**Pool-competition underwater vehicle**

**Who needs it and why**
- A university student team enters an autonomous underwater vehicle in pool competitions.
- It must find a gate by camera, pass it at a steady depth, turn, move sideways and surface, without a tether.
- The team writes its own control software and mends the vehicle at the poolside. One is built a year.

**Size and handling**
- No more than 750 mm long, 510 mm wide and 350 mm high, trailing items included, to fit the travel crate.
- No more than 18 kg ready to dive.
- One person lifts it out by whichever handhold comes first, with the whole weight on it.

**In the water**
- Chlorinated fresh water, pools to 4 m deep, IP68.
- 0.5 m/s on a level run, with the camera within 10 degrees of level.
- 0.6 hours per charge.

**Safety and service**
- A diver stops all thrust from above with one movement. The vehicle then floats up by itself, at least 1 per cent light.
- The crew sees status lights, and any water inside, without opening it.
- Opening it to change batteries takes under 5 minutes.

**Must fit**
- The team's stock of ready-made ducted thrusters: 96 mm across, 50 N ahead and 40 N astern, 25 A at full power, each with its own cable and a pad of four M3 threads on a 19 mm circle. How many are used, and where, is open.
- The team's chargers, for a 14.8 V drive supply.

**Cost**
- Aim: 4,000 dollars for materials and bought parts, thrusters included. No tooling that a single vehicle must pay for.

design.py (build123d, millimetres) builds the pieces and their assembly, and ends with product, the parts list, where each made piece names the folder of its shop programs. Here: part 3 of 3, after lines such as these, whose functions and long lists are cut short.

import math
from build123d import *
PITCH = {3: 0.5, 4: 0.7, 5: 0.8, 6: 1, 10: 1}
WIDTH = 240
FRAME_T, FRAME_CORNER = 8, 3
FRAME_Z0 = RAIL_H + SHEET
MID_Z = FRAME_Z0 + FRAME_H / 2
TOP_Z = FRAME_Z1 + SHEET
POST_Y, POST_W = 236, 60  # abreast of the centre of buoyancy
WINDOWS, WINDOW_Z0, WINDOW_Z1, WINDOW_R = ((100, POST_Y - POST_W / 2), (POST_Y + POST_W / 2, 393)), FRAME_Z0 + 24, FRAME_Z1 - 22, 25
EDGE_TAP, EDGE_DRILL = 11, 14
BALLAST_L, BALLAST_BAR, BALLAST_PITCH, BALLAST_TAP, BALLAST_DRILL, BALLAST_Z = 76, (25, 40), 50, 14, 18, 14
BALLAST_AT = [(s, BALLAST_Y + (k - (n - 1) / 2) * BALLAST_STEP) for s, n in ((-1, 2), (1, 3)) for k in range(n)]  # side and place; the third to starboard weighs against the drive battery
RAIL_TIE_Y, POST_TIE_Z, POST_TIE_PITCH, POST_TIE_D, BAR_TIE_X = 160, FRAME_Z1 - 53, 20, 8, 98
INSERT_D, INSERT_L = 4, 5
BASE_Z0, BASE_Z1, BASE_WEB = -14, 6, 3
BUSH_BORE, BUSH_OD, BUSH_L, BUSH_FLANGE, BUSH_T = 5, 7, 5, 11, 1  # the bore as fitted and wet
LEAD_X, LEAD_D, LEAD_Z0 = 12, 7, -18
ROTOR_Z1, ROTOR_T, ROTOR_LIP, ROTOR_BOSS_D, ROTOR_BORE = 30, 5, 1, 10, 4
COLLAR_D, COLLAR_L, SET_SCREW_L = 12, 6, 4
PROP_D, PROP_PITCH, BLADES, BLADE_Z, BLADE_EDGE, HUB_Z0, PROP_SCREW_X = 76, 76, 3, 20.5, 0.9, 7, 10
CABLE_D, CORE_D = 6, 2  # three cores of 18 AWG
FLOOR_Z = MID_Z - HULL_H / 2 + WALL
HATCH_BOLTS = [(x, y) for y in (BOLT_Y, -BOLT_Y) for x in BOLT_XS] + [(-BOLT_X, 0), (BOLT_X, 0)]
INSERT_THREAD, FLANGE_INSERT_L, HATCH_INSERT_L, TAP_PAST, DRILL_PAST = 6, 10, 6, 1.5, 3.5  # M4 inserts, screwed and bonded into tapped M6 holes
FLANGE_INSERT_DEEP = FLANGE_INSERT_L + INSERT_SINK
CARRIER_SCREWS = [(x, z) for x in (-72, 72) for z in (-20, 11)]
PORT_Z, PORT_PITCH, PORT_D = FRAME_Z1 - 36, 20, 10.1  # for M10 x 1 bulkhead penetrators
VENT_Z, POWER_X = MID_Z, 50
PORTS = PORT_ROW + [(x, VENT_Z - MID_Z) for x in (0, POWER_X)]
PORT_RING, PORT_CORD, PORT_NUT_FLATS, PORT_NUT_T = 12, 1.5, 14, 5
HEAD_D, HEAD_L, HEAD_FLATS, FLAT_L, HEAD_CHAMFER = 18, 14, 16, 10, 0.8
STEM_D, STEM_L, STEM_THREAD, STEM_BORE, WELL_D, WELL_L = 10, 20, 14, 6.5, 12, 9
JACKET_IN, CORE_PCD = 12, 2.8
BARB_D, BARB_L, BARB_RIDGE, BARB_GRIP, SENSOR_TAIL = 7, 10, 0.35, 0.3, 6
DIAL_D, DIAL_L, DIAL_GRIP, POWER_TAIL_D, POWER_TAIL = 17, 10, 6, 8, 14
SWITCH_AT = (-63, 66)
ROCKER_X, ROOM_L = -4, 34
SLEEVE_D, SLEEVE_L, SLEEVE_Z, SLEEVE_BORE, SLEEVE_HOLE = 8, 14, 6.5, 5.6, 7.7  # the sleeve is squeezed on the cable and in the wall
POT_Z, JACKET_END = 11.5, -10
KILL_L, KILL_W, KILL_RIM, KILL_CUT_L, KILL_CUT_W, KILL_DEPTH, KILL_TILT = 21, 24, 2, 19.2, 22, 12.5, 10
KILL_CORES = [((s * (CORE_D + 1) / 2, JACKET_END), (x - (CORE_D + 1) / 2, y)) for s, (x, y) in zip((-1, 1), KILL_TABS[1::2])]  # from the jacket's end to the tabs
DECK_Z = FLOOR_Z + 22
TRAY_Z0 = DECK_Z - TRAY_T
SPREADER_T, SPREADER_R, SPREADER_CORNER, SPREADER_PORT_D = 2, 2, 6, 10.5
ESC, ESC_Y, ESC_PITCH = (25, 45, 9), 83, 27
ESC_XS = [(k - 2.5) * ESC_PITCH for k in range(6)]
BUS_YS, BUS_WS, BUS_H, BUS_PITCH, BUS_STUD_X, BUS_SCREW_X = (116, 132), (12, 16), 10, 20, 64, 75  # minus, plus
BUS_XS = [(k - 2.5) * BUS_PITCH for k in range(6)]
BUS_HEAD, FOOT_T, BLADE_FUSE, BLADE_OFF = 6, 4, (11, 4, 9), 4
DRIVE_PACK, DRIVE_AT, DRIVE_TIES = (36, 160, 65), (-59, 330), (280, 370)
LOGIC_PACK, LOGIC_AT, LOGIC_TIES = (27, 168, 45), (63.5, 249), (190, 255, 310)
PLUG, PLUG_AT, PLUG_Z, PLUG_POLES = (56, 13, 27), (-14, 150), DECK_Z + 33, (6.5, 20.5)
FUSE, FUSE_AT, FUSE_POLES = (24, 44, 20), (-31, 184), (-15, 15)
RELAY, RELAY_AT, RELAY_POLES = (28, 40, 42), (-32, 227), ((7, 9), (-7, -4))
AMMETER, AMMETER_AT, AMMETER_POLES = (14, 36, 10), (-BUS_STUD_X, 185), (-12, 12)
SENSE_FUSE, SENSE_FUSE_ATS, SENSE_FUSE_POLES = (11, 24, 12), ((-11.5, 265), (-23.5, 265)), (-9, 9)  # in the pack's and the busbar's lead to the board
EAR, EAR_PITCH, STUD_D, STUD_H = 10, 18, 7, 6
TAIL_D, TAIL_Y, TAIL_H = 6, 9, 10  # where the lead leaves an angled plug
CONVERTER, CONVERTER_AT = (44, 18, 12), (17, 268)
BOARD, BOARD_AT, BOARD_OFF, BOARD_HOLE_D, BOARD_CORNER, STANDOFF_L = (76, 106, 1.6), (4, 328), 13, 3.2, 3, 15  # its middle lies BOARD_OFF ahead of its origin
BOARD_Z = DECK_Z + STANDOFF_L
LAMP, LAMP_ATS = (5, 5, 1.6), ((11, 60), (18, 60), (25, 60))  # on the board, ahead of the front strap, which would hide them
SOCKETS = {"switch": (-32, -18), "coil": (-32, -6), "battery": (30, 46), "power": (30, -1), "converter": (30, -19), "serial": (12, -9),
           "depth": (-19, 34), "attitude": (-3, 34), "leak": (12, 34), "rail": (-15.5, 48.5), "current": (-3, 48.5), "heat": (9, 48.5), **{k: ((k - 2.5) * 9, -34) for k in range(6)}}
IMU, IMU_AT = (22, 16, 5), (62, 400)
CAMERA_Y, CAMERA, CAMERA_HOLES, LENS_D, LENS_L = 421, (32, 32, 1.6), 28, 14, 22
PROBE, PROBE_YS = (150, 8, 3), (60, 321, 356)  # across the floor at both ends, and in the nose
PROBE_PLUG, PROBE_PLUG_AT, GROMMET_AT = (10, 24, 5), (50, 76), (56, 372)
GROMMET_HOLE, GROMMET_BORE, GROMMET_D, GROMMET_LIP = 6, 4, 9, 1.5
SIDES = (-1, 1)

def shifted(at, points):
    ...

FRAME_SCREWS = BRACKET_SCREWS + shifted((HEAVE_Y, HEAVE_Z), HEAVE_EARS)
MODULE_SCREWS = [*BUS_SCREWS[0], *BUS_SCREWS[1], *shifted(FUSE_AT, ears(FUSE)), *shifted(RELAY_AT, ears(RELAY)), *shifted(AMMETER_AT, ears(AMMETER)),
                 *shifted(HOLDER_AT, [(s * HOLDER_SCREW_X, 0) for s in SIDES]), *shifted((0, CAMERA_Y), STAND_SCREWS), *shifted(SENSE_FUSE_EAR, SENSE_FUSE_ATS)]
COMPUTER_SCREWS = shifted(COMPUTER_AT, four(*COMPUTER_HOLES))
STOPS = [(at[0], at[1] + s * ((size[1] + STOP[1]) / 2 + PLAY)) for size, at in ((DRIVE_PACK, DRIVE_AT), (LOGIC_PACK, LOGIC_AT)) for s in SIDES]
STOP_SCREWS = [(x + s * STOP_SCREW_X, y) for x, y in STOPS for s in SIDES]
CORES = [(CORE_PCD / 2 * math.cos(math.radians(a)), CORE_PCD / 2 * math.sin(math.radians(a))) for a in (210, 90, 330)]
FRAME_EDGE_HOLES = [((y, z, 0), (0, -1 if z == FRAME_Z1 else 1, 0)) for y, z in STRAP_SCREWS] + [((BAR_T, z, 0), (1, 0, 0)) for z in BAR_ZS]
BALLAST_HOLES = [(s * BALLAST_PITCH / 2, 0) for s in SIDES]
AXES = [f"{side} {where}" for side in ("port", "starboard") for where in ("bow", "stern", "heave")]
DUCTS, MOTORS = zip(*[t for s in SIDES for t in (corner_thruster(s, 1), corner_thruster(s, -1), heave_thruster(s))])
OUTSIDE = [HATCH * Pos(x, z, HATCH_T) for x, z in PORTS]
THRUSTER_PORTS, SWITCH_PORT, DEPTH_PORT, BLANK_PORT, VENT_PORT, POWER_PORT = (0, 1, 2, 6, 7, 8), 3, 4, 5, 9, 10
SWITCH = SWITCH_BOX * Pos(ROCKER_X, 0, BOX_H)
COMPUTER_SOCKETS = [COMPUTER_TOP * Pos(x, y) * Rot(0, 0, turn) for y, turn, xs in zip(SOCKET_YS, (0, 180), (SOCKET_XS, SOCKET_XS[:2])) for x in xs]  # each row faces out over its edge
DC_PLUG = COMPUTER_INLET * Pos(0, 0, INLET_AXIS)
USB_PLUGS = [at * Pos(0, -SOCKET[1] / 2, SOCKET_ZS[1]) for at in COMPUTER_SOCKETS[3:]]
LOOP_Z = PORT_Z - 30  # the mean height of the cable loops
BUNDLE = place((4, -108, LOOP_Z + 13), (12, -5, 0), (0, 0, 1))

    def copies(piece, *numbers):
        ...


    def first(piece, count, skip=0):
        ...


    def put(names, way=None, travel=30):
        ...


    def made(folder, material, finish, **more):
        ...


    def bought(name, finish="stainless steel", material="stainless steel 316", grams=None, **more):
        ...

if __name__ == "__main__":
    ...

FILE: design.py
    def thread(male, d, start, end, pitch=None):
        return {"male": male, "d": d, "pitch": pitch or PITCH[d], "from": list(start), "to": list(end)}

    def cable(d, finish, *corners):
        """Runs from the first point to the last, and rounds each corner between them as widely as its legs allow."""
        points = [Vector(c) for c in corners]
        legs = [b - a for a, b in zip(points, points[1:])]
        bent = [False, *(a.get_angle(b) > 0.5 for a, b in zip(legs, legs[1:])), False]
        shares = [leg.length / (2 if bent[k] and bent[k + 1] else 1) for k, leg in enumerate(legs)]
        through = [(points[0], legs[0])]
        for k, corner in enumerate(points[1:-1]):
            share = min(shares[k], shares[k + 1]) if bent[k + 1] else 0
            through += [(corner - legs[k].normalized() * share, legs[k]), (corner + legs[k + 1].normalized() * share, legs[k + 1])]
        through.append((points[-1], legs[-1]))
        through = [through[0]] + [b for a, b in zip(through, through[1:]) if (b[0] - a[0]).length > 0.5]
        return {"d": d, "finish": finish, "through": [["vehicle", [round(v, 2) for v in at], [round(v, 3) for v in way.normalized()]] for at, way in through]}

    ABOVE, BELOW, AHEAD, ASTERN, PORT, STARBOARD = (0, 0, 1), (0, 0, -1), (0, 1, 0), (0, -1, 0), (-1, 0, 0), (1, 0, 0)
    PROPS = first("Left-hand propeller", 3) + first("Right-hand propeller", 3)
    BRACKETS = {0: "Corner bracket-1", 1: "Mirrored bracket-1", 3: "Mirrored bracket-2", 4: "Corner bracket-2"}
    FITTINGS = [*first("Penetrator", 3), "Black penetrator-1", "Depth sensor-1", "Blank plug-1", *first("Penetrator", 3, 3), "Vent-1", "Power switch-1"]  # in the order of the ports
    POTTED = [*zip(first("Potting", 6), first("Penetrator", 6)), ("Two-core potting-1", "Black penetrator-1")]
    ON_COMPUTER = [*first("Computer socket", len(COMPUTER_SOCKETS)), "Computer inlet-1"]
    PACK_TIES = {"Drive": first("Drive battery tie", len(DRIVE_TIES)), "Logic": first("Logic battery tie", len(LOGIC_TIES))}

    def group(name, *steps):
        return {"group": name, "steps": list(steps)}

    def rotor(k):
        return [*[f"{piece}-{k + 1}" for piece in ("Rotor base", "Shaft", "Magnet ring", "Collar", "Set screw")], PROPS[k], *first("Propeller screw", 2, 2 * k)]

    def mounted_thruster(k):
        n, pad = k + 1, Plane(DUCTS[k]).x_dir
        fixed = [copy for piece, count in (("Duct", 1), ("Duct insert", 4), ("Tail cone", 1), ("Arm screw", 4), ("Motor base", 1), ("Bush", 2), ("Stator", 1), ("Nose cone", 1), ("Nose screw", 2))
                 for copy in first(piece, count, count * k)]
        if k in BRACKETS:
            mount = [put(BRACKETS[k], pad), put(first("Corner screw", 4, 4 * list(BRACKETS).index(k)), pad, 12)]
        else:
            mount = [put(f"Heave spacer-{n // 3}", pad), put(f"Heave plate-{n // 3}", pad), put(first("Heave screw", 4, 4 * (k // 3)), pad, 20)]
        return group(f"thruster {n}", put(fixed + rotor(k)), *mount)

    def link_nuts(link, row):
        """The two clinched nuts under a link's after (0) or forward (1) row of screws; a lower link lies face down."""
        n = 4 * (link - 1) + 1 + (row if link <= 2 else 1 - row)
        return copies("Link nut", n, n + 2)

    # The cage is screwed up round the hull, so nothing slides on the pads. The hatch gets its fittings while it is bare: a slotted deep socket passes each cable and the nuts beside it.
    order = [
        *[mounted_thruster(k) for k in range(6)],
        group("switch", put("Switch box-1"), put("Cable sleeve-1", ASTERN, 10), put(["Switch housing-1", "Switch rocker-1"], ABOVE), put("Switch boot-1", ABOVE, 10),
              {"put": ["Switch potting-1"], "in_place": "poured"}, put(first("Fill screw", 2), BELOW, 15)),  # the oil goes in last, and isn't drawn
        group("rear strap", put("Rear strap-1"), put("@switch", ABOVE), put(first("Box screw", 2), ABOVE), put(first("Box nut", 2), BELOW, 10), put(first("Top pad", 2), BELOW, 10)),
        group("front strap", put("Front strap-1"), put(link_nuts(1, 0) + link_nuts(2, 0), BELOW, 10), put(first("Top pad", 2, 2), BELOW, 10)),
        group("lower front strap", put("Lower front strap-1"), put(link_nuts(3, 0) + link_nuts(4, 0), ABOVE, 10)),
        *[group(f"band {n}", put(f"Nose band-{n}"), put(link_nuts(n, 1), BELOW, 10), put(link_nuts(n + 2, 1), ABOVE, 10), put(f"Band liner-{n}", STARBOARD, 25)) for n in (1, 2)],
        *[group(f"side {n}", put(f"Side frame-{n}"), put(first("Side pad", 2, 2 * n - 2), way, 10)) for n, way in ((1, STARBOARD), (2, PORT))],
        group("stop bar", put("Lower rear bar-1"), put("Buffer-1", AHEAD)),
        group("nose", put("Hull nose-1"), put("Leak probe-3", ABOVE, 10)),
        group("hull", put("Hull panel-1"), put(first("Tray guide", 2), ABOVE, 10), put("Hull rib-1", ABOVE, 35), put("Hull side-1", PORT, 10), put("Hull side-2", STARBOARD, 10),
              put(first("Leak probe", 2), ABOVE, 110), put(first("Corner strip", 2), ABOVE, 15), put("Hull panel-2", ABOVE, 10),
              put("@nose", AHEAD, 130), put("Hatch flange-1", ASTERN, 10), put(first("Flange insert", len(HATCH_BOLTS)), ASTERN, 15)),
        group("hatch", put("Hatch-1"), put(first("Hatch insert", 4), AHEAD, 10), put("Hatch seal-1", AHEAD, 10), put("Heat spreader-1", AHEAD, 10), put(first("Carrier screw", 4), AHEAD, 12),
              put(first("Port seal", len(PORTS)), ASTERN, 10), *[step for k, fitting in enumerate(FITTINGS) for step in (put(fitting, ASTERN, 40), put(f"Port nut-{k + 1}", AHEAD, 25))],
              {"put": [resin for resin, _ in POTTED], "in_place": "poured"}),  # each cable is potted on the bench, before its penetrator goes in

        group("control board", put("Control board-1"), put(first("Status lamp", len(LAMP_ATS)), ABOVE, 10)),
        group("electronics", put("Tray-1"), put("Grommet-1", ABOVE, 10), put("Probe plug-1", BELOW, 15), put(["Drive mat-1", "Logic mat-1"], ABOVE, 10),
              put(first("Pack stop", len(STOPS)), ABOVE), put(first("Pack stop screw", len(STOP_SCREWS)), BELOW, 15),
              put("@hatch", ABOVE, 40), put(first("Spreader screw", 4), ABOVE, 80), put(first("Spreader nut", 4), BELOW, 10), put(first("Speed controller", 6), ABOVE, 80),
              put(["Minus busbar-1", "Plus busbar-1"], ABOVE, 80), put(["Plug holder-1", "Main fuse-1", "Contactor-1", "Current sensor-1", *first("Sense fuse", 2)], ABOVE, 80),
              put("Camera stand-1", ABOVE, 80), put(first("Module screw", len(MODULE_SCREWS)), ABOVE, 80), put("Camera-1", AHEAD), put(first("Camera screw", 4), AHEAD),
              put("Computer cradle-1", ABOVE, 80), put(["Computer-1", "Computer cooler-1", *ON_COMPUTER], ABOVE, 80), put(first("Computer screw", 4), ABOVE, 80),
              put(first("Module nut", len(MODULE_SCREWS + COMPUTER_SCREWS)), BELOW, 10),
              put(first("Standoff", 4), ABOVE, 80), put(first("Standoff screw", 4), BELOW, 15), put("@control board", ABOVE, 80), put(first("Board screw", 4), ABOVE, 80),
              put(["Main plug-1", "Converter-1", "Inertial sensor-1", "Desiccant-1", "Drive battery-1", "Logic battery-1"], ABOVE, 80), put([*first("USB plug", len(USB_PLUGS)), "DC plug-1"], AHEAD, 12),
              {"put": PACK_TIES["Drive"] + PACK_TIES["Logic"], "in_place": "tied"}),
        put("Ballast rail-1"), put("Lower rear strap-1", ABOVE, 10), put("@lower front strap", ABOVE, 10), put(first("Rail screw", 4), ABOVE, 15), put(first("Rail nut", 4), BELOW, 10),
        *[step for k, (s, _) in enumerate(BALLAST_AT) for step in (
            put(f"Ballast block-{k + 1}", BELOW), put(first("Ballast washer", 2, 2 * k), (s, 0, 0), 10), put(first("Ballast screw", 2, 2 * k), (s, 0, 0), 20))],
        put(first("Hull pad", 4), ABOVE, 10), put("@hull", ABOVE, 10), put("@side 1", PORT, 15), put("@side 2", STARBOARD, 15), put(first("Strap screw", 8, 8), BELOW, 15),
        put(["@rear strap", "@front strap"], ABOVE, 15), put(first("Strap screw", 8), ABOVE, 15),
        put(["@band 1", "@band 2"], AHEAD, 110), put(first("Band link", 2), ABOVE, 10), put(first("Link screw", 8), ABOVE, 15), put(first("Band link", 2, 2), BELOW, 10), put(first("Link screw", 8, 8), BELOW, 15),
        put([f"@thruster {n}" for n in (1, 2, 3)], PORT), put(first("Bracket screw", 6), PORT, 14),
        put([f"@thruster {n}" for n in (4, 5, 6)], STARBOARD), put(first("Bracket screw", 6, 6), STARBOARD, 14),
        {"put": first("Rail tie", 2) + first("Post tie", 2) + ["Top tie-1"], "in_place": "tied"},
        put("@electronics", ASTERN, 460), put("Hatch angle-1", ASTERN), put(first("Hatch washer", 7), ASTERN), put(first("Hatch screw", 12), ASTERN, 40),
        put("Stay-1", ASTERN, 60), put("Stay screw-1", ABOVE, 10),
        put("Upper rear bar-1", ASTERN), put("@stop bar", ASTERN), put(first("Bar screw", 4) + ["Stay end screw-1"], ASTERN, 20),
        put("Sensor bulb-1", ASTERN, 15), {"put": ["Bar tie-1", "Bundle tie-1"], "in_place": "tied"},
    ]

    # The inserts in the acrylic are degreased and screwed in with slow epoxy. The hatch screws get silicone grease against galling, and 0.4 N m.
    # Every machine screw that stays in at an opening is set with a thread locker that is safe on plastics; it isn't listed as a join
    joins = [
        *[[a, b, "glue"] for a in first("Hull side", 2) for b in ("Hull panel-1", "Hull panel-2", "Hull nose-1", "Hull rib-1", "Hatch flange-1")],
        *[[a, b, "glue"] for a in first("Hull panel", 2) for b in ("Hull nose-1", "Hull rib-1", "Hatch flange-1")], ["Hull nose-1", "Hull rib-1", "glue"],
        *[[f"{strip}-{n}", plate, "glue"] for strip, panel in (("Tray guide", 1), ("Corner strip", 2)) for n in (1, 2) for plate in (f"Hull panel-{panel}", f"Hull side-{n}")],
        *[[insert, "Hatch flange-1", "glue"] for insert in first("Flange insert", len(HATCH_BOLTS))], *[[insert, "Hatch-1", "glue"] for insert in first("Hatch insert", len(CARRIER_SCREWS))],
        *[[f"Leak probe-{n}", floor, "glue"] for n, floor in enumerate(("Hull panel-1", "Hull panel-1", "Hull nose-1"), 1)],
        *[[f"{pad}-{2 * k + j}", strap, "glue"] for pad, straps in (("Top pad", ("Rear strap-1", "Front strap-1")), ("Hull pad", ("Lower rear strap-1", "Lower front strap-1")))
          for k, strap in enumerate(straps) for j in (1, 2)],
        *[[f"Side pad-{2 * k + j}", f"Side frame-{k + 1}", "glue"] for k in (0, 1) for j in (1, 2)],
        *[[f"Band liner-{n}", f"Nose band-{n}", "glue"] for n in (1, 2)], ["Buffer-1", "Lower rear bar-1", "glue"],
        *[[nut, sheet, "press"] for link in range(1, 5) for row, sheet in enumerate(("Front strap-1" if link <= 2 else "Lower front strap-1", f"Nose band-{2 - link % 2}")) for nut in link_nuts(link, row)],
        *[[*pair, "glue"] for pair in POTTED],
        ["Sensor bulb-1", "Depth sensor-1", "press"],  # stretched over the barb
        ["Switch housing-1", "Switch box-1", "snap"], *[[piece, "Switch box-1", "glue"] for piece in ("Switch boot-1", "Cable sleeve-1", "Switch potting-1")],
        *[[s, "Computer-1", "solder"] for s in ON_COMPUTER], ["Computer cooler-1", "Computer-1", "glue"],
        *[[s, "Control board-1", "solder"] for s in first("Status lamp", len(LAMP_ATS))],
        *[[f"USB plug-{n}", f"Computer socket-{n + 3}", "press"] for n in (1, 2)], ["DC plug-1", "Computer inlet-1", "press"],  # held by the sockets' springs
        *[[c, "Heat spreader-1", "glue"] for c in first("Speed controller", 6)],  # thermal tape, which peels
        *[[m, "Tray-1", "glue"] for m in ("Converter-1", "Inertial sensor-1", "Desiccant-1", "Probe plug-1")],  # foam tape, which peels
        *[[mat, "Tray-1", "glue"] for mat in ("Drive mat-1", "Logic mat-1")],
        ["Main plug-1", "Plug holder-1", "glue"],  # only its starboard half: the battery's half pulls out to port
        *[[tie, held, "tie"] for pack, ties in PACK_TIES.items() for tie in ties for held in (f"{pack} battery-1", "Tray-1")],
        *[[f"{tie}-{n}", f"Side frame-{n}", "tie"] for tie in ("Rail tie", "Post tie") for n in (1, 2)], ["Bar tie-1", "Upper rear bar-1", "tie"], ["Top tie-1", "Side frame-1", "tie"],
    ]

    # Thruster cables: along the cage, through the loops at the stern, and in at the far side's ports. Once the bundle is untied, each has the slack to draw the tray 460 out and turn back to its port.
    SIDE_X, RAIL_Z = WIDTH / 2 + CABLE_D / 2 + 0.2, (FRAME_Z0 + WINDOW_Z0) / 2
    ESC_Z, PAD_Z, PLUG_OUT = DECK_Z + SPREADER_T + ESC[2], BOARD_Z + BOARD[2], PLUG[0] / 2
    BUS_ZS = (DECK_Z + SPREADER_T + BUS_H + BUS_HEAD, DECK_Z + BUS_H + BUS_HEAD)

    def about_loops(*points):
        return [(x, y, LOOP_Z + z) for x, y, z in points]

    def over_deck(*points):
        return [(x, y, DECK_Z + z) for x, y, z in points]

    def lead_out(k, *lengths):
        return [(MOTORS[k] * Pos(x, 0, BASE_Z0)).position for x in (LEAD_X + LEAD_D / 2, *lengths)]

    def along_cage(k):
        s = SIDES[k // 3]
        runs = ([(SIDE_X, 345, POST_TIE_Z), (SIDE_X, POST_Y - 24, POST_TIE_Z), *[(SIDE_X, y, RAIL_Z + 6) for y in (RAIL_TIE_Y + 26, RAIL_TIE_Y + 2, 60)]],
                about_loops((150, 112, -5), (134, 100, -49), (132, 40, -41)),
                [(SIDE_X, y, RAIL_Z - 1) for y in (RAIL_TIE_Y + 23, RAIL_TIE_Y + 2, 46, 24)])[k % 3]
        return [*lead_out(k, *((75,), (80,), (38, 62))[k % 3]), *[(s * x, y, z) for x, y, z in runs]]

    def strand(k, way):
        """Through the bundle's tie, with heights as the loops have them: the middle strand is 6."""
        return [(BUNDLE * Rot(0, 0, 60 * k) * Pos((CABLE_D + 0.1) * (k < 6), 0, way * s * 20)).position - (0, 0, LOOP_Z) for s in SIDES]

    def in_port(port, z, core=(0, 0)):
        return (OUTSIDE[port] * Pos(*core, z)).position

    def to_jacket_end(port):
        return [in_port(port, z) for z in (50, HEAD_L - JACKET_IN)]

    def from_jacket_end(port, core, y):
        start = in_port(port, HEAD_L - JACKET_IN, core)
        return [start, in_port(port, -STEM_L - 2, core), (start.X, y, start.Z)]

    def pad_of(name, z, aside=(0, 0)):
        x, y = shifted(shifted(BOARD_AT, [SOCKETS[name]])[0], [aside])[0]
        return [(x, y, z), (x, y, PAD_Z)]

    def plug_tail(plug, z, aside=0):
        end = (plug * Pos(0, aside - TAIL_Y, TAIL_H)).position
        return [(end.X, end.Y, z), end]

    def stud(at, pole, size):
        return Vector(at[0] + pole[0], at[1] + pole[1], DECK_Z + size[2] + STUD_H)

    def sense_pole(k, pole, z):
        x, y = shifted(SENSE_FUSE_ATS[k], [(0, SENSE_FUSE_POLES[pole])])[0]
        return [(x, y, z), (x, y, DECK_Z + SENSE_FUSE[2])]

    def above(point, z):
        return (point.X, point.Y, z)

    def lug(point, toward):
        """Where a lead that lies on its stud leaves it."""
        return point + Vector(toward.X - point.X, toward.Y - point.Y).normalized() * STUD_D / 2 - (0, 0, 1.5)

    def to_sense_fuse(k, point):
        """Level from the stud until it is clear of the contactor, then down into the holder."""
        turn, end = map(Vector, sense_pole(k, 0, point.Z - 1.5))
        start = lug(point, turn)
        return [start, turn - (turn - start).normalized() * 12, turn, end]

    def plug_pole(end, pole, out):
        return [(PLUG_AT[0] + end * x, PLUG_AT[1], PLUG_Z + PLUG_POLES[pole]) for x in (PLUG_OUT + out, PLUG_OUT)]

    PACK_END, (MINUS_Z, PLUS_Z) = DRIVE_AT[1] - DRIVE_PACK[1] / 2, (PLUG_Z + pole for pole in PLUG_POLES)
    SWITCH_X, SWITCH_Z = SWITCH_AT[0] + ROCKER_X, TOP_Z + SLEEVE_Z
    MAIN_D, THIN_D, HALF_PITCH = 6.5, 1.6, 1.25  # 8 AWG in silicone; 22 AWG; of the board's sockets
    CONVERTER_Z, PROBE_Z, UNDER_Z = DECK_Z + CONVERTER[2], FLOOR_Z + PROBE[2], TRAY_Z0 - PROBE_PLUG[2] / 2
    FUSE_IN, FUSE_OUT = (stud(FUSE_AT, (0, y), FUSE) for y in FUSE_POLES)
    RELAY_IN, RELAY_OUT = (stud(RELAY_AT, pole, RELAY) for pole in RELAY_POLES)
    AMMETER_OUT, AMMETER_IN = (stud(AMMETER_AT, (0, y), AMMETER) for y in AMMETER_POLES)
    PLUS_STUD = Vector(-BUS_STUD_X, BUS_YS[1], BUS_ZS[1])
    loops = (
        [(-126, 8, -35), (-100, -22, -9), (-92, -78, 3), (-68, -134, 11), (-18, -156, 11), (32, -136, -8), (30, -88, -30), (-18, -90, -38), (-16, -138, -32), (60, -156, -4), (108, -118, 27), (84, -72, 31)],
        [(-112, 6, -27), (-76, -26, 7), (-88, -80, 13), *strand(2, 1), (74, -130, -2), (152, -100, 11), (136, -48, 21)],
        [(-110, 4, -29), (-66, -36, -21), (-22, -66, -19), (-28, -132, -21), (-96, -124, -19), (-92, -60, -13), (-44, -78, -11), *strand(3, 1), (82, -110, -9), (60, -62, 19)],
        [(124, 6, -29), (106, -44, -9), (102, -126, -17), (38, -134, -19), (34, -60, -17), (100, -58, 7), (92, -128, 31), *strand(5, -1), (-44, -66, 19)],
        [(136, 2, -25), (124, -72, 11), (68, -114, 10), *strand(4, -1), (-62, -74, 0), (-90, -94, 10), (-102, -62, 58), (-54, -66, 58)],
        [(132, 2, -37), (130, -64, -9), (66, -66, -30), (52, -118, -34), (114, -112, -30), (106, -84, 16), (70, -146, 18), *strand(1, -1), (-60, -108, 26), (-86, -70, 40)],
    )
    SWITCH_LOOP = [(-100, -22, 69), (-114, -48, 27), (-62, -66, 23), *strand(0, 1), (60, -148, 35), (106, -120, 42), (76, -60, 46), (32, -90, 48), (-20, -74, 36)]
    ESC_OF = (4, 5, 3, 0, 1, 2)

    # Drive rail: 14.8 V, 12 A in the mean, which the controller holds under 80 A by the current sensor. Drive battery, main plug, main fuse, contactor and current sensor feed the plus busbar by 8 AWG; the minus returns through the plug.
    #   Each of the six motors (25 A peak) has its 30 A speed controller: 14 AWG from the busbars, behind a 30 A blade fuse of its own; three cores to the stator; a pulse lead from the control board.
    #   From each stud of the contactor, under 70 mm of sleeved 16 AWG runs to a 2 A sense fuse, and 22 AWG from there brings the board the pack's and the busbar's voltage.
    #   Through these leads its small relay and 10 ohms charge the controllers (1.7 A at most) for 0.5 s before the contactor closes.
    #   A busbar that stays live with the coil off shows a welded contact: the pulses then stay off.
    #   The drive battery has no protection of its own, and is charged ashore. The board ends the run at 3.5 V a cell or 55 degrees C, and opens the contactor at 3.3 V, 60 degrees C or 100 A.
    # Logic rail: 11.1 V, 3 A. The logic battery feeds the control board through its fuse and the power switch in the hatch, and from there both relays' coils (0.35 A) and the converter.
    #   The kill switch lies in series with the coils, so it cuts all drives; the board's transistors open them too, on a leak, a low battery or a timeout. Without thrust the vehicle floats up.
    # 5 V rail: the converter (5 A) feeds the computer's DC socket (5 A) with 2.2 A, by two 18 AWG cores; the computer's USB ports feed the camera and the serial adapter.
    #   The board's own 5 V, 90 mA, feeds depth, inertial and current sensors, thermistor, leak probes and, with 10 mA each, the three status lamps.
    # The leak probes stay in the hull: their lead is unplugged under the deck when the tray is a hand's width out.
    cables = [
        *[cable(CABLE_D, "black rubber", *along_cage(k), *about_loops(*loops[k]), *to_jacket_end(THRUSTER_PORTS[ESC_OF[k]])) for k in range(6)],
        *[cable(CORE_D, finish, *from_jacket_end(port, core, ESC_Y - 12), (x + 5 * k, ESC_Y - 12, ESC_Z))
          for port, x in zip(THRUSTER_PORTS, ESC_XS) for k, (core, finish) in enumerate(zip(CORES, ("green plastic", "white plastic", "blue plastic")), -1)],
        cable(CABLE_D, "black rubber", (SWITCH_X, SWITCH_AT[1] + JACKET_END, SWITCH_Z), (SWITCH_X, 14, SWITCH_Z), *about_loops(*SWITCH_LOOP), *to_jacket_end(SWITCH_PORT)),
        *[cable(CORE_D, "red plastic", *[(SWITCH_X + x, SWITCH_AT[1] + y, SWITCH_Z) for x, y in core]) for core in KILL_CORES],
        *[cable(CORE_D, "red plastic", *from_jacket_end(SWITCH_PORT, core, 90), *over_deck((-22 + core[0], 130, 70)), *pad_of("switch", DECK_Z + 70, (0, s * HALF_PITCH))) for s, core in zip(SIDES, CORES[::2])],
        cable(MAIN_D, "red rubber", (-68, PACK_END, PLUS_Z), (-68, 235, PLUS_Z), (-83, 195, PLUS_Z), *plug_pole(-1, 1, 30)),
        cable(MAIN_D, "black rubber", (-72, PACK_END, MINUS_Z), (-72, 235, MINUS_Z), (-81, 195, MINUS_Z), *plug_pole(-1, 0, 30)),
        cable(MAIN_D, "red rubber", *plug_pole(1, 1, 32)[::-1], (PLUG_AT[0] + PLUG_OUT + 20, PLUG_AT[1] + 50, PLUS_Z), above(FUSE_IN, PLUS_Z), FUSE_IN),
        cable(MAIN_D, "red rubber", FUSE_OUT, FUSE_OUT + (0, 0, 5), FUSE_OUT + (0, 0, 29), lug(RELAY_IN, FUSE_OUT) + (0, 0, 1.5)),
        cable(MAIN_D, "red rubber", lug(RELAY_OUT, AMMETER_IN), above(AMMETER_IN, RELAY_OUT.Z - 1.5), AMMETER_IN),
        cable(MAIN_D, "red rubber", lug(AMMETER_OUT, PLUS_STUD), lug(PLUS_STUD, AMMETER_OUT)),
        cable(MAIN_D, "black rubber", *plug_pole(1, 0, 28)[::-1], (BUS_STUD_X, BUS_YS[0], MINUS_Z), (BUS_STUD_X, BUS_YS[0], BUS_ZS[0])),
        *[cable(3, finish, (xe, y, ESC_Z), (xe, y, top + rise), (xb, bus, top + rise), (xb, bus, top)) for xe, xb in zip(ESC_XS, BUS_XS)
          for finish, y, bus, top, rise in (("black rubber", ESC_Y + 13, BUS_YS[0], BUS_ZS[0], 9), ("red rubber", ESC_Y + 5, BUS_YS[1] - BLADE_OFF, BUS_ZS[1], 18))],
        *[cable(THIN_D, "black plastic", (x + 7, ESC_Y, ESC_Z), *over_deck((x + 7, ESC_Y, 45), (36 + 2 * k, 132, 45), (36 + 2 * k, 255, 45)), *pad_of(k, DECK_Z + 40)) for k, x in enumerate(ESC_XS)],
        *[cable(2.4, "red rubber", *to_sense_fuse(k, point)) for k, point in enumerate((RELAY_IN, RELAY_OUT))],
        *[cable(THIN_D, "orange plastic", *sense_pole(k, 1, DECK_Z + z)[::-1], *pad_of("rail", DECK_Z + z, (s * HALF_PITCH, 0))) for k, (s, z) in enumerate(zip(SIDES, (56, 53)))],
        cable(2.4, "white plastic", (AMMETER_AT[0] + AMMETER[0] / 2, AMMETER_AT[1], DECK_Z + 8), (-49, AMMETER_AT[1], DECK_Z + 8), *over_deck((-49, AMMETER_AT[1], 59), (-33, 246, 59)), *pad_of("current", DECK_Z + 59)),
        cable(THIN_D, "black plastic", *over_deck((DRIVE_AT[0] + DRIVE_PACK[0] / 2, 400, 41), (5, 400, 41)), *pad_of("heat", DECK_Z + 41)),
        cable(4, "red rubber", *over_deck(*[(LOGIC_AT[0], LOGIC_AT[1] + LOGIC_PACK[1] / 2 + y, 38) for y in (0, 15)]), *pad_of("battery", DECK_Z + 38)),
        cable(3, "red rubber", in_port(POWER_PORT, -STEM_L - POWER_TAIL), (POWER_X, 72, VENT_Z), *over_deck((56, 108, 51), (56, 290, 51)), *pad_of("power", DECK_Z + 51)),
        cable(3, "red rubber", *pad_of("converter", DECK_Z + 30)[::-1], *[(CONVERTER_AT[0] + 18, CONVERTER_AT[1] + 7, z) for z in (DECK_Z + 30, CONVERTER_Z)]),
        *[cable(CORE_D, finish, *[(CONVERTER_AT[0] + 4, CONVERTER_AT[1] + 6 - s * HALF_PITCH, z) for z in (CONVERTER_Z, DECK_Z + 36)], *plug_tail(DC_PLUG, DECK_Z + 36, s * HALF_PITCH))
          for s, finish in zip(SIDES, ("red rubber", "black rubber"))],
        cable(2.4, "blue plastic", *plug_tail(USB_PLUGS[1], DECK_Z + 47)[::-1], *pad_of("serial", DECK_Z + 47)),
        cable(3, "black plastic", (0, CAMERA_Y - 5, MID_Z), (0, 402, MID_Z), *over_deck((7, 384, 50), (7, 300, 50)), *plug_tail(USB_PLUGS[0], DECK_Z + 50)),
        cable(2.4, "blue plastic", *over_deck((RELAY_AT[0], RELAY_AT[1] + RELAY[1] / 2, 20), (RELAY_AT[0], 262, 20), (-34, 292, 36)), *pad_of("coil", DECK_Z + 36)),
        cable(2.4, "white plastic", in_port(DEPTH_PORT, -STEM_L - SENSOR_TAIL), (0, 90, PORT_Z), (-13, 135, DECK_Z + 70), *pad_of("depth", DECK_Z + 70)),
        cable(2.4, "white plastic", (*IMU_AT, DECK_Z + IMU[2]), (*IMU_AT, DECK_Z + 34), *pad_of("attitude", DECK_Z + 34)),
        cable(THIN_D, "black plastic", *[(-30, y + s * PROBE[1] / 2, FLOOR_Z + PROBE[2] / 2) for y, s in zip(PROBE_YS, (1, -1))]),
        cable(THIN_D, "black plastic", *[(-40, PROBE_YS[k], PROBE_Z + up) for k, up in ((1, 0), (1, 9.5), (2, 9.5), (2, 0))]),
        cable(THIN_D, "black plastic", *[(x, y, PROBE_Z + up) for x, y, up in ((-50, PROBE_YS[0], 0), (-50, PROBE_YS[0], 6), (-50, 150, 2), (30, 150, 2), (36, 57, 13))],
              *[(PROBE_PLUG_AT[0], y, UNDER_Z) for y in (57, PROBE_PLUG_AT[1] - PROBE_PLUG[1] / 2)]),
        cable(THIN_D, "black plastic", *[(PROBE_PLUG_AT[0], y, UNDER_Z) for y in (PROBE_PLUG_AT[1] + PROBE_PLUG[1] / 2, 330, 346)], *[(*GROMMET_AT, z) for z in (UNDER_Z - 4.5, TRAY_Z0 - GROMMET_LIP, DECK_Z + 3, DECK_Z + 29)], *pad_of("leak", DECK_Z + 29)),
    ]

    PLATE, BENT, BAR, CLEAR_ACRYLIC = "aluminium 6061-T6", "aluminium 5052-H32", "aluminium 6061-T6", "acrylic"
    THRUSTER = "underwater thruster with ducted propeller and cable, flooded brushless motor 470 KV, 16 V 390 W, 0.5 N m, 50 N thrust"
    ROCKER = "rectangular rocker switch 21 x 24, cut-out 19.2 x 22, 2-pole, 6 A"
    SBC = "single-board computer 83 x 58 with cooler and fan, 5 V 10 W, fed by its DC socket 5.5 x 2.5, 5 A"
    STEM = [thread(True, STEM_D, (0, 0, -STEM_L), (0, 0, STEM_THREAD - STEM_L))]
    FRAME_THREADS = [*[thread(False, 4, at, Vector(at) + Vector(way) * EDGE_TAP) for at, way in FRAME_EDGE_HOLES], *[thread(False, 5, (*at, FRAME_T / 2), (*at, -FRAME_T / 2)) for at in FRAME_SCREWS]]
    BLOCK_THREADS = [thread(False, 5, (*at, 0), (*at, -BALLAST_TAP)) for at in BALLAST_HOLES]
    FLANGE_THREADS = [thread(False, INSERT_THREAD, (*at, 0), (*at, -FLANGE_INSERT_DEEP - TAP_PAST)) for at in HATCH_BOLTS]
    HATCH_THREADS = [thread(False, INSERT_THREAD, (*at, 0), (*at, HATCH_INSERT_L + TAP_PAST)) for at in CARRIER_SCREWS]
    TURN = 360

    product = {
        "name": "Six-thruster autonomous underwater vehicle",
        "yearly": 1,
        "pieces": {
            "Side frame": made("side_frame", PLATE, "aluminium", threads=FRAME_THREADS),
            "Rear strap": made("rear_strap", BENT, "aluminium"),
            "Front strap": made("front_strap", BENT, "aluminium"),
            "Lower rear strap": made("lower_rear_strap", BENT, "aluminium"),
            "Lower front strap": made("lower_front_strap", BENT, "aluminium"),
            "Nose band": made("nose_band", BENT, "aluminium"),
            "Band liner": made("band_liner", "rubber EPDM", "grey rubber"),
            "Band link": made("band_link", BENT, "aluminium"),
            "Hull pad": made("hull_pad", "rubber EPDM", "grey rubber"),
            "Top pad": made("top_pad", "foam", "grey rubber"),
            "Side pad": made("side_pad", "foam", "grey rubber"),
            "Upper rear bar": made("upper_rear_bar", BAR, "aluminium"),
            "Lower rear bar": made("lower_rear_bar", BAR, "aluminium"),
            "Buffer": made("buffer", "rubber EPDM", "grey rubber"),
            "Stay": made("stay", "stainless steel 316", "stainless steel"),
            "Ballast rail": made("ballast_rail", BENT, "aluminium"),
            "Ballast block": made("ballast_block", "stainless steel 316", "stainless steel", threads=BLOCK_THREADS),
            "Corner bracket": made("corner_bracket", BENT, "aluminium"),
            "Mirrored bracket": made("mirrored_bracket", BENT, "aluminium"),
            "Heave plate": made("heave_plate", BENT, "aluminium"),
            "Heave spacer": made("heave_spacer", BAR, "aluminium"),
            "Hull panel": made("hull_panel", CLEAR_ACRYLIC, "clear"),
            "Hull side": made("hull_side", CLEAR_ACRYLIC, "clear"),
            "Hull nose": made("hull_nose", CLEAR_ACRYLIC, "clear"),
            "Hull rib": made("hull_rib", CLEAR_ACRYLIC, "clear"),
            "Corner strip": made("corner_strip", CLEAR_ACRYLIC, "clear"),
            "Hatch flange": made("hatch_flange", CLEAR_ACRYLIC, "clear", threads=FLANGE_THREADS),
            "Tray guide": made("tray_guide", CLEAR_ACRYLIC, "clear"),
            "Hatch": made("hatch", CLEAR_ACRYLIC, "clear", threads=HATCH_THREADS),
            "Hatch angle": made("hatch_angle", "aluminium 6063-T6", "aluminium"),
            "Penetrator": made("penetrator", BAR, "#b01818 anodised aluminium", threads=STEM),
            "Black penetrator": made("penetrator", BAR, "black anodised aluminium", threads=STEM),
            "Blank plug": made("blank_plug", BAR, "#b01818 anodised aluminium", threads=STEM),
            "Switch box": made("switch_box", "PA12", "#e6e2cc plastic"),
            "Heat spreader": made("heat_spreader", BENT, "aluminium"),
            "Tray": made("tray", BENT, "black paint"),
            "Drive mat": made("drive_mat", "rubber EPDM", "black rubber"),
            "Logic mat": made("logic_mat", "rubber EPDM", "black rubber"),
            "Pack stop": made("pack_stop", "PETG", "black plastic"),
            "Computer cradle": made("computer_cradle", "PETG", "white plastic"),
            "Plug holder": made("plug_holder", "PETG", "black plastic"),
            "Camera stand": made("camera_stand", "PETG", "#e8704a plastic"),
            "Control board": made("control_board", "FR4", "blue"),

            "Duct": bought(THRUSTER, "black plastic", "PC", 92),
            "Motor base": bought(THRUSTER, "black plastic", "PC", 20),
            "Nose cone": bought(THRUSTER, "black plastic", "PC", 22),
            "Tail cone": bought(THRUSTER, "black plastic", "PC", 19),
            **{f"{hand}-hand propeller": bought(THRUSTER, "#3f78d8 plastic", "PC", 12) for hand in ("Left", "Right")},
            "Stator": bought(THRUSTER, "dark green plastic", "electrical steel and copper under epoxy", 58),
            "Magnet ring": bought(THRUSTER, "blackened steel", "coated steel and magnets", 31),
            "Bush": bought(THRUSTER, "dark grey plastic", "PPS with solid lubricant", 0.22),
            "Rotor base": bought(THRUSTER, "aluminium", "aluminium", 12, threads=[thread(False, 3, (s * PROP_SCREW_X, 0, ROTOR_Z1), (s * PROP_SCREW_X, 0, ROTOR_Z1 - ROTOR_T)) for s in SIDES]),
            "Shaft": bought(THRUSTER, grams=6),
            "Collar": bought(THRUSTER, grams=4, threads=[thread(False, 3, (COLLAR_D / 2, 0, 0), (BUSH_BORE / 2, 0, 0))]),
            "Duct insert": bought(THRUSTER, grams=0.2, threads=[thread(False, 3, (0, 0, 0), (0, 0, -INSERT_L))]),
            **{name: bought(THRUSTER, grams=grams, threads=[thread(True, d, (0, 0, -start), (0, 0, -end), pitch)]) for name, grams, d, start, end, pitch in (
                ("Arm screw", 0.6, 3, 1.5, 12, -1.35), ("Nose screw", 0.8, 2.9, 0, 13, -1.1), ("Propeller screw", 0.6, 3, 0, 8, None), ("Set screw", 0.2, 3, 0, SET_SCREW_L, None))},

            "Hatch seal": bought("O-ring 175 x 3.5, NBR 70", "black rubber", "rubber NBR", 6.5),
            "Port seal": bought("ORING 12x1.5", "black rubber", "rubber NBR"),
            **{name: bought("marine potting epoxy", "black plastic", "epoxy", grams) for name, grams in (("Potting", 1.3), ("Two-core potting", 1.4), ("Switch potting", 12))},
            "Depth sensor": bought("pressure sensor 0 to 3 bar, I2C, 5 V, in an M10 x 1 bulkhead with hose barb", "#b01818 anodised aluminium", "aluminium", 14, threads=STEM),
            "Vent": bought("pressure relief valve, lifts at 0.1 bar, M10 x 1 bulkhead with removable core", "black anodised aluminium", "aluminium", 13, threads=STEM),
            "Power switch": bought("sealed dial switch 5 A 26 V, M10 x 1 bulkhead", "black anodised aluminium", "aluminium", 16, threads=STEM),
            "Sensor bulb": bought("rubber bulb 10 ml, oil-filled", "#f060a8 rubber", "rubber NBR", 13),
            "Leak probe": bought("water sensing tape, two wires under sponge, self-adhesive", "white plastic", "foam", 2),
            "Probe plug": bought("latching plug pair, 2-pole, 3 A", "black plastic", "pa66", 1.3),
            "Grommet": bought("rubber grommet for a 6 mm hole, 6 x 4, 1.5 mm panel", "black rubber", "rubber", 0.23, flexible=True),
            "Switch housing": bought(ROCKER, "black plastic", "pa66", 4.9),
            "Switch rocker": bought(ROCKER, "red plastic", "pa66", 1.6),
            "Switch boot": bought("sealing boot for rocker switch 21 x 24", "clear", "TPU", 1.5),
            "Cable sleeve": bought("cable grommet sleeve 5.6 x 8 x 14", "#d8b898 rubber", "rubber EPDM", 0.5),
            "Speed controller": bought("brushless speed controller 30 A, 7 to 26 V, reversing", "#2f8fe0 plastic", "FR4 in shrink sleeve", 16),
            "Minus busbar": bought("busbar terminal block, 6 ways and 2 studs, 150 A", "black plastic", "brass in pa66", 76),
            "Plus busbar": bought("fuse block 150 A, 2 studs and 6 ways with blade fuses 30 A 32 V", "red plastic", "brass in pa66", 90),
            "Main plug": bought("anti-spark plug pair, 8 mm pins, 150 A", "#e8b020 plastic", "pa66", 38),
            "Main fuse": bought("MIDI fuse 100 A 32 V, slow, in its holder", "#ece6d8 plastic", "pa66", 38),
            "Sense fuse": bought("mini blade fuse 2 A 32 V, breaking 1000 A, in an in-line holder with screw eye and 16 AWG leads", "black plastic", "pa66", 6),
            "Contactor": bought("relay 150 A continuous, normally open, coil 12 V 3.6 W", "#ece6d8 plastic", "pa66", 100),
            "Current sensor": bought("Hall current sensor module 150 A, 5 V, analogue output", "black plastic", "pa66", 16),
            "Camera": bought("USB camera module 32 x 32, M12 lens, 5 V 1 W", "black plastic", "FR4", 17),
            "Computer": bought(SBC, "#14281e plastic", "FR4", 26),
            "Computer cooler": bought(SBC, "#2a8fd8 anodised aluminium", "aluminium", 28),
            "Computer socket": bought(SBC, "nickel", "steel", 3),
            "Computer inlet": bought(SBC, "black plastic", "pbt", 1.8),
            "DC plug": bought("angled DC plug 5.5 x 2.5, 5 A, centre plus, moulded on its two 18 AWG cores", "black plastic", "PVC", 4),
            "USB plug": bought("angled USB plug, moulded on its lead", "black plastic", "PVC", 4),
            "Converter": bought("step-down converter module, 7 to 26 V in, 5 V 5 A out", "#5a50c8 plastic", "FR4 in shrink sleeve", 18),
            "Inertial sensor": bought("nine-axis inertial sensor module, I2C, 5 V", "#2838b0 plastic", "FR4", 3),
            "Status lamp": bought("three-colour light-emitting diode 5050, 5 x 5 x 1.6, surface-mounted, 20 mA a colour", "white plastic", "epoxy", 0.1),
            "Desiccant": bought("silica gel sachet 25 g", "#9a9a96 plastic", "paper", 25),
            "Drive battery": bought("lithium polymer battery 4S 14.8 V 10000 mAh, 200 A peak, with a 10 k thermistor taped on", "#1c1c20 plastic", "cells in shrink sleeve", 804),
            "Logic battery": bought("lithium polymer battery 3S 11.1 V 5000 mAh, with protection board", "#8a3a30 plastic", "cells in shrink sleeve", 410),
            **{f"{pack} battery tie": bought(f"releasable cable tie 4.8 x {length}, nylon, 220 N", "white plastic", "pa66", 1.7, flexible=True) for pack, length in (("Drive", 300), ("Logic", 200))},
            **{name: bought("cable tie 3.6 x 140, nylon, 180 N", finish, "pa66", 1, flexible=True) for name, finish in (
                ("Rail tie", "#78a8e8 plastic"), ("Post tie", "black plastic"), ("Bar tie", "white plastic"), ("Top tie", "white plastic"), ("Bundle tie", "#78a8e8 plastic"))},
            "Port nut": bought("bulkhead nut M10x1, hexagon 14, 5 thick, aluminium", "aluminium", "aluminium", 1.3, threads=[thread(False, STEM_D, (0, 0, 0), (0, 0, PORT_NUT_T))]),
            "Standoff": bought("brass board spacer M3 x 15, tapped through", "brass", "brass", 2.6, threads=[thread(False, 3, (0, 0, 0), (0, 0, STANDOFF_L))]),
            **{name: bought(f"screw-in threaded insert, M4 inside, M6 outside, {length} long, stainless", grams=grams,
                            threads=[thread(male, d, (0, 0, 0), (0, 0, -length)) for male, d in ((True, INSERT_THREAD), (False, 4))])
               for name, length, grams in (("Flange insert", FLANGE_INSERT_L, 1.2), ("Hatch insert", HATCH_INSERT_L, 0.7))},
            "Fill screw": bought("thread-forming sealing screw M4 x 10 with an O-ring under its head, stainless", grams=1.4, threads=[thread(True, 4, (0, 0, 0), (0, 0, -10), -PITCH[4])]),
            **{name: bought(size, "#4a4038 steel") for name, size in (("Strap screw", "ISO7380 M4x12"), ("Link screw", "ISO4762 M4x10"), ("Stay screw", "ISO4762 M3x6"), ("Bar screw", "ISO7380 M4x16"))},
            **{name: bought(size) for name, size in (
                ("Link nut", "CLINCH M4"), ("Stay end screw", "ISO7380 M3x12"), ("Rail screw", "ISO7380 M4x10"), ("Rail nut", "ISO4032 M4"),
                ("Ballast screw", "ISO4762 M5x16"), ("Ballast washer", "ISO7089 M5"), ("Bracket screw", "ISO4762 M5x12"), ("Corner screw", "ISO4762 M3x10"), ("Heave screw", "ISO4762 M3x16"),
                ("Hatch washer", "ISO7089 M4"), ("Hatch screw", "ISO4762 M4x20"), ("Carrier screw", "ISO4762 M4x8"), ("Pack stop screw", "TAPPING 2.9x9.5"),
                ("Box screw", "ISO4762 M3x25"), ("Box nut", "ISO4032 M3"), ("Spreader screw", "ISO7380 M3x10"), ("Spreader nut", "ISO4032 M3"), ("Module screw", "ISO7380 M3x12"), ("Module nut", "ISO4032 M3"),
                ("Camera screw", "TAPPING 2.2x6.5"), ("Computer screw", "ISO7380 M3x16"), ("Standoff screw", "ISO7380 M3x10"), ("Board screw", "ISO7380 M3x6"))},
        },
        "bodies": {
            "vehicle": ["Side frame-1"],
            **{f"{axis} rotor": rotor(k) for k, axis in enumerate(AXES)},
            "rocker": ["Switch rocker-1"],
        },
        "joins": joins,
        "joints": [
            *[{"name": axis, "type": "hinge", "on": "vehicle", "moves": f"{axis} rotor", "at": (at * Pos(0, 0, BLADE_Z)).position, "axis": Plane(at).z_dir} for axis, at in zip(AXES, MOTORS)],
            {"name": "kill switch", "type": "hinge", "on": "vehicle", "moves": "rocker", "at": (SWITCH * Pos(0, 0, KILL_RIM / 2)).position, "axis": [0, 1, 0], "range": [0, 2 * KILL_TILT],
             "holds_by": ["Switch rocker-1", "Switch housing-1"]},
        ],
        "drives": [{"joint": axis, "by": [f"Stator-{k + 1}", f"Magnet ring-{k + 1}"], "rated": 0.35, "peak": 0.5, "speed": 3800 * 6, "brake": False} for k, axis in enumerate(AXES)],
        "balances": True,
        "cables": cables,
        "order": order,
        "show": [
            {"move": {"kill switch": 2 * KILL_TILT}, "seconds": 0.5},
            *[{"move": {axis: TURN * n for axis, n in zip(AXES, turns)}, "seconds": seconds, "steady": True} for turns, seconds in (
                ((0, 0, -3, 0, 0, 3), 1), ((-4, 4, -4, 4, -4, 4), 1.5), ((-7, 7, -5, 1, -1, 5), 1), ((-10, 4, -6, -2, -4, 6), 1), ((-10, 4, -3, -2, -4, 3), 1))],
            {"move": {"kill switch": 0}, "seconds": 0.5},
        ],
        "spec": {
            "grams": 16000,
            "volts": 14.8, "ip": 68, "run_hours": 0.6,
            "loads": [*[{"on": f"Duct-{k + 1}", "newtons": 50, "way": -Plane(at).z_dir} for k, at in enumerate(DUCTS)],  # full thrust
                      *[{"on": copy, "newtons": 160, "way": ABOVE} for copy in ("Duct-4", "Duct-6", "Upper rear bar-1")]],  # lifted out by one hand
        },
    }
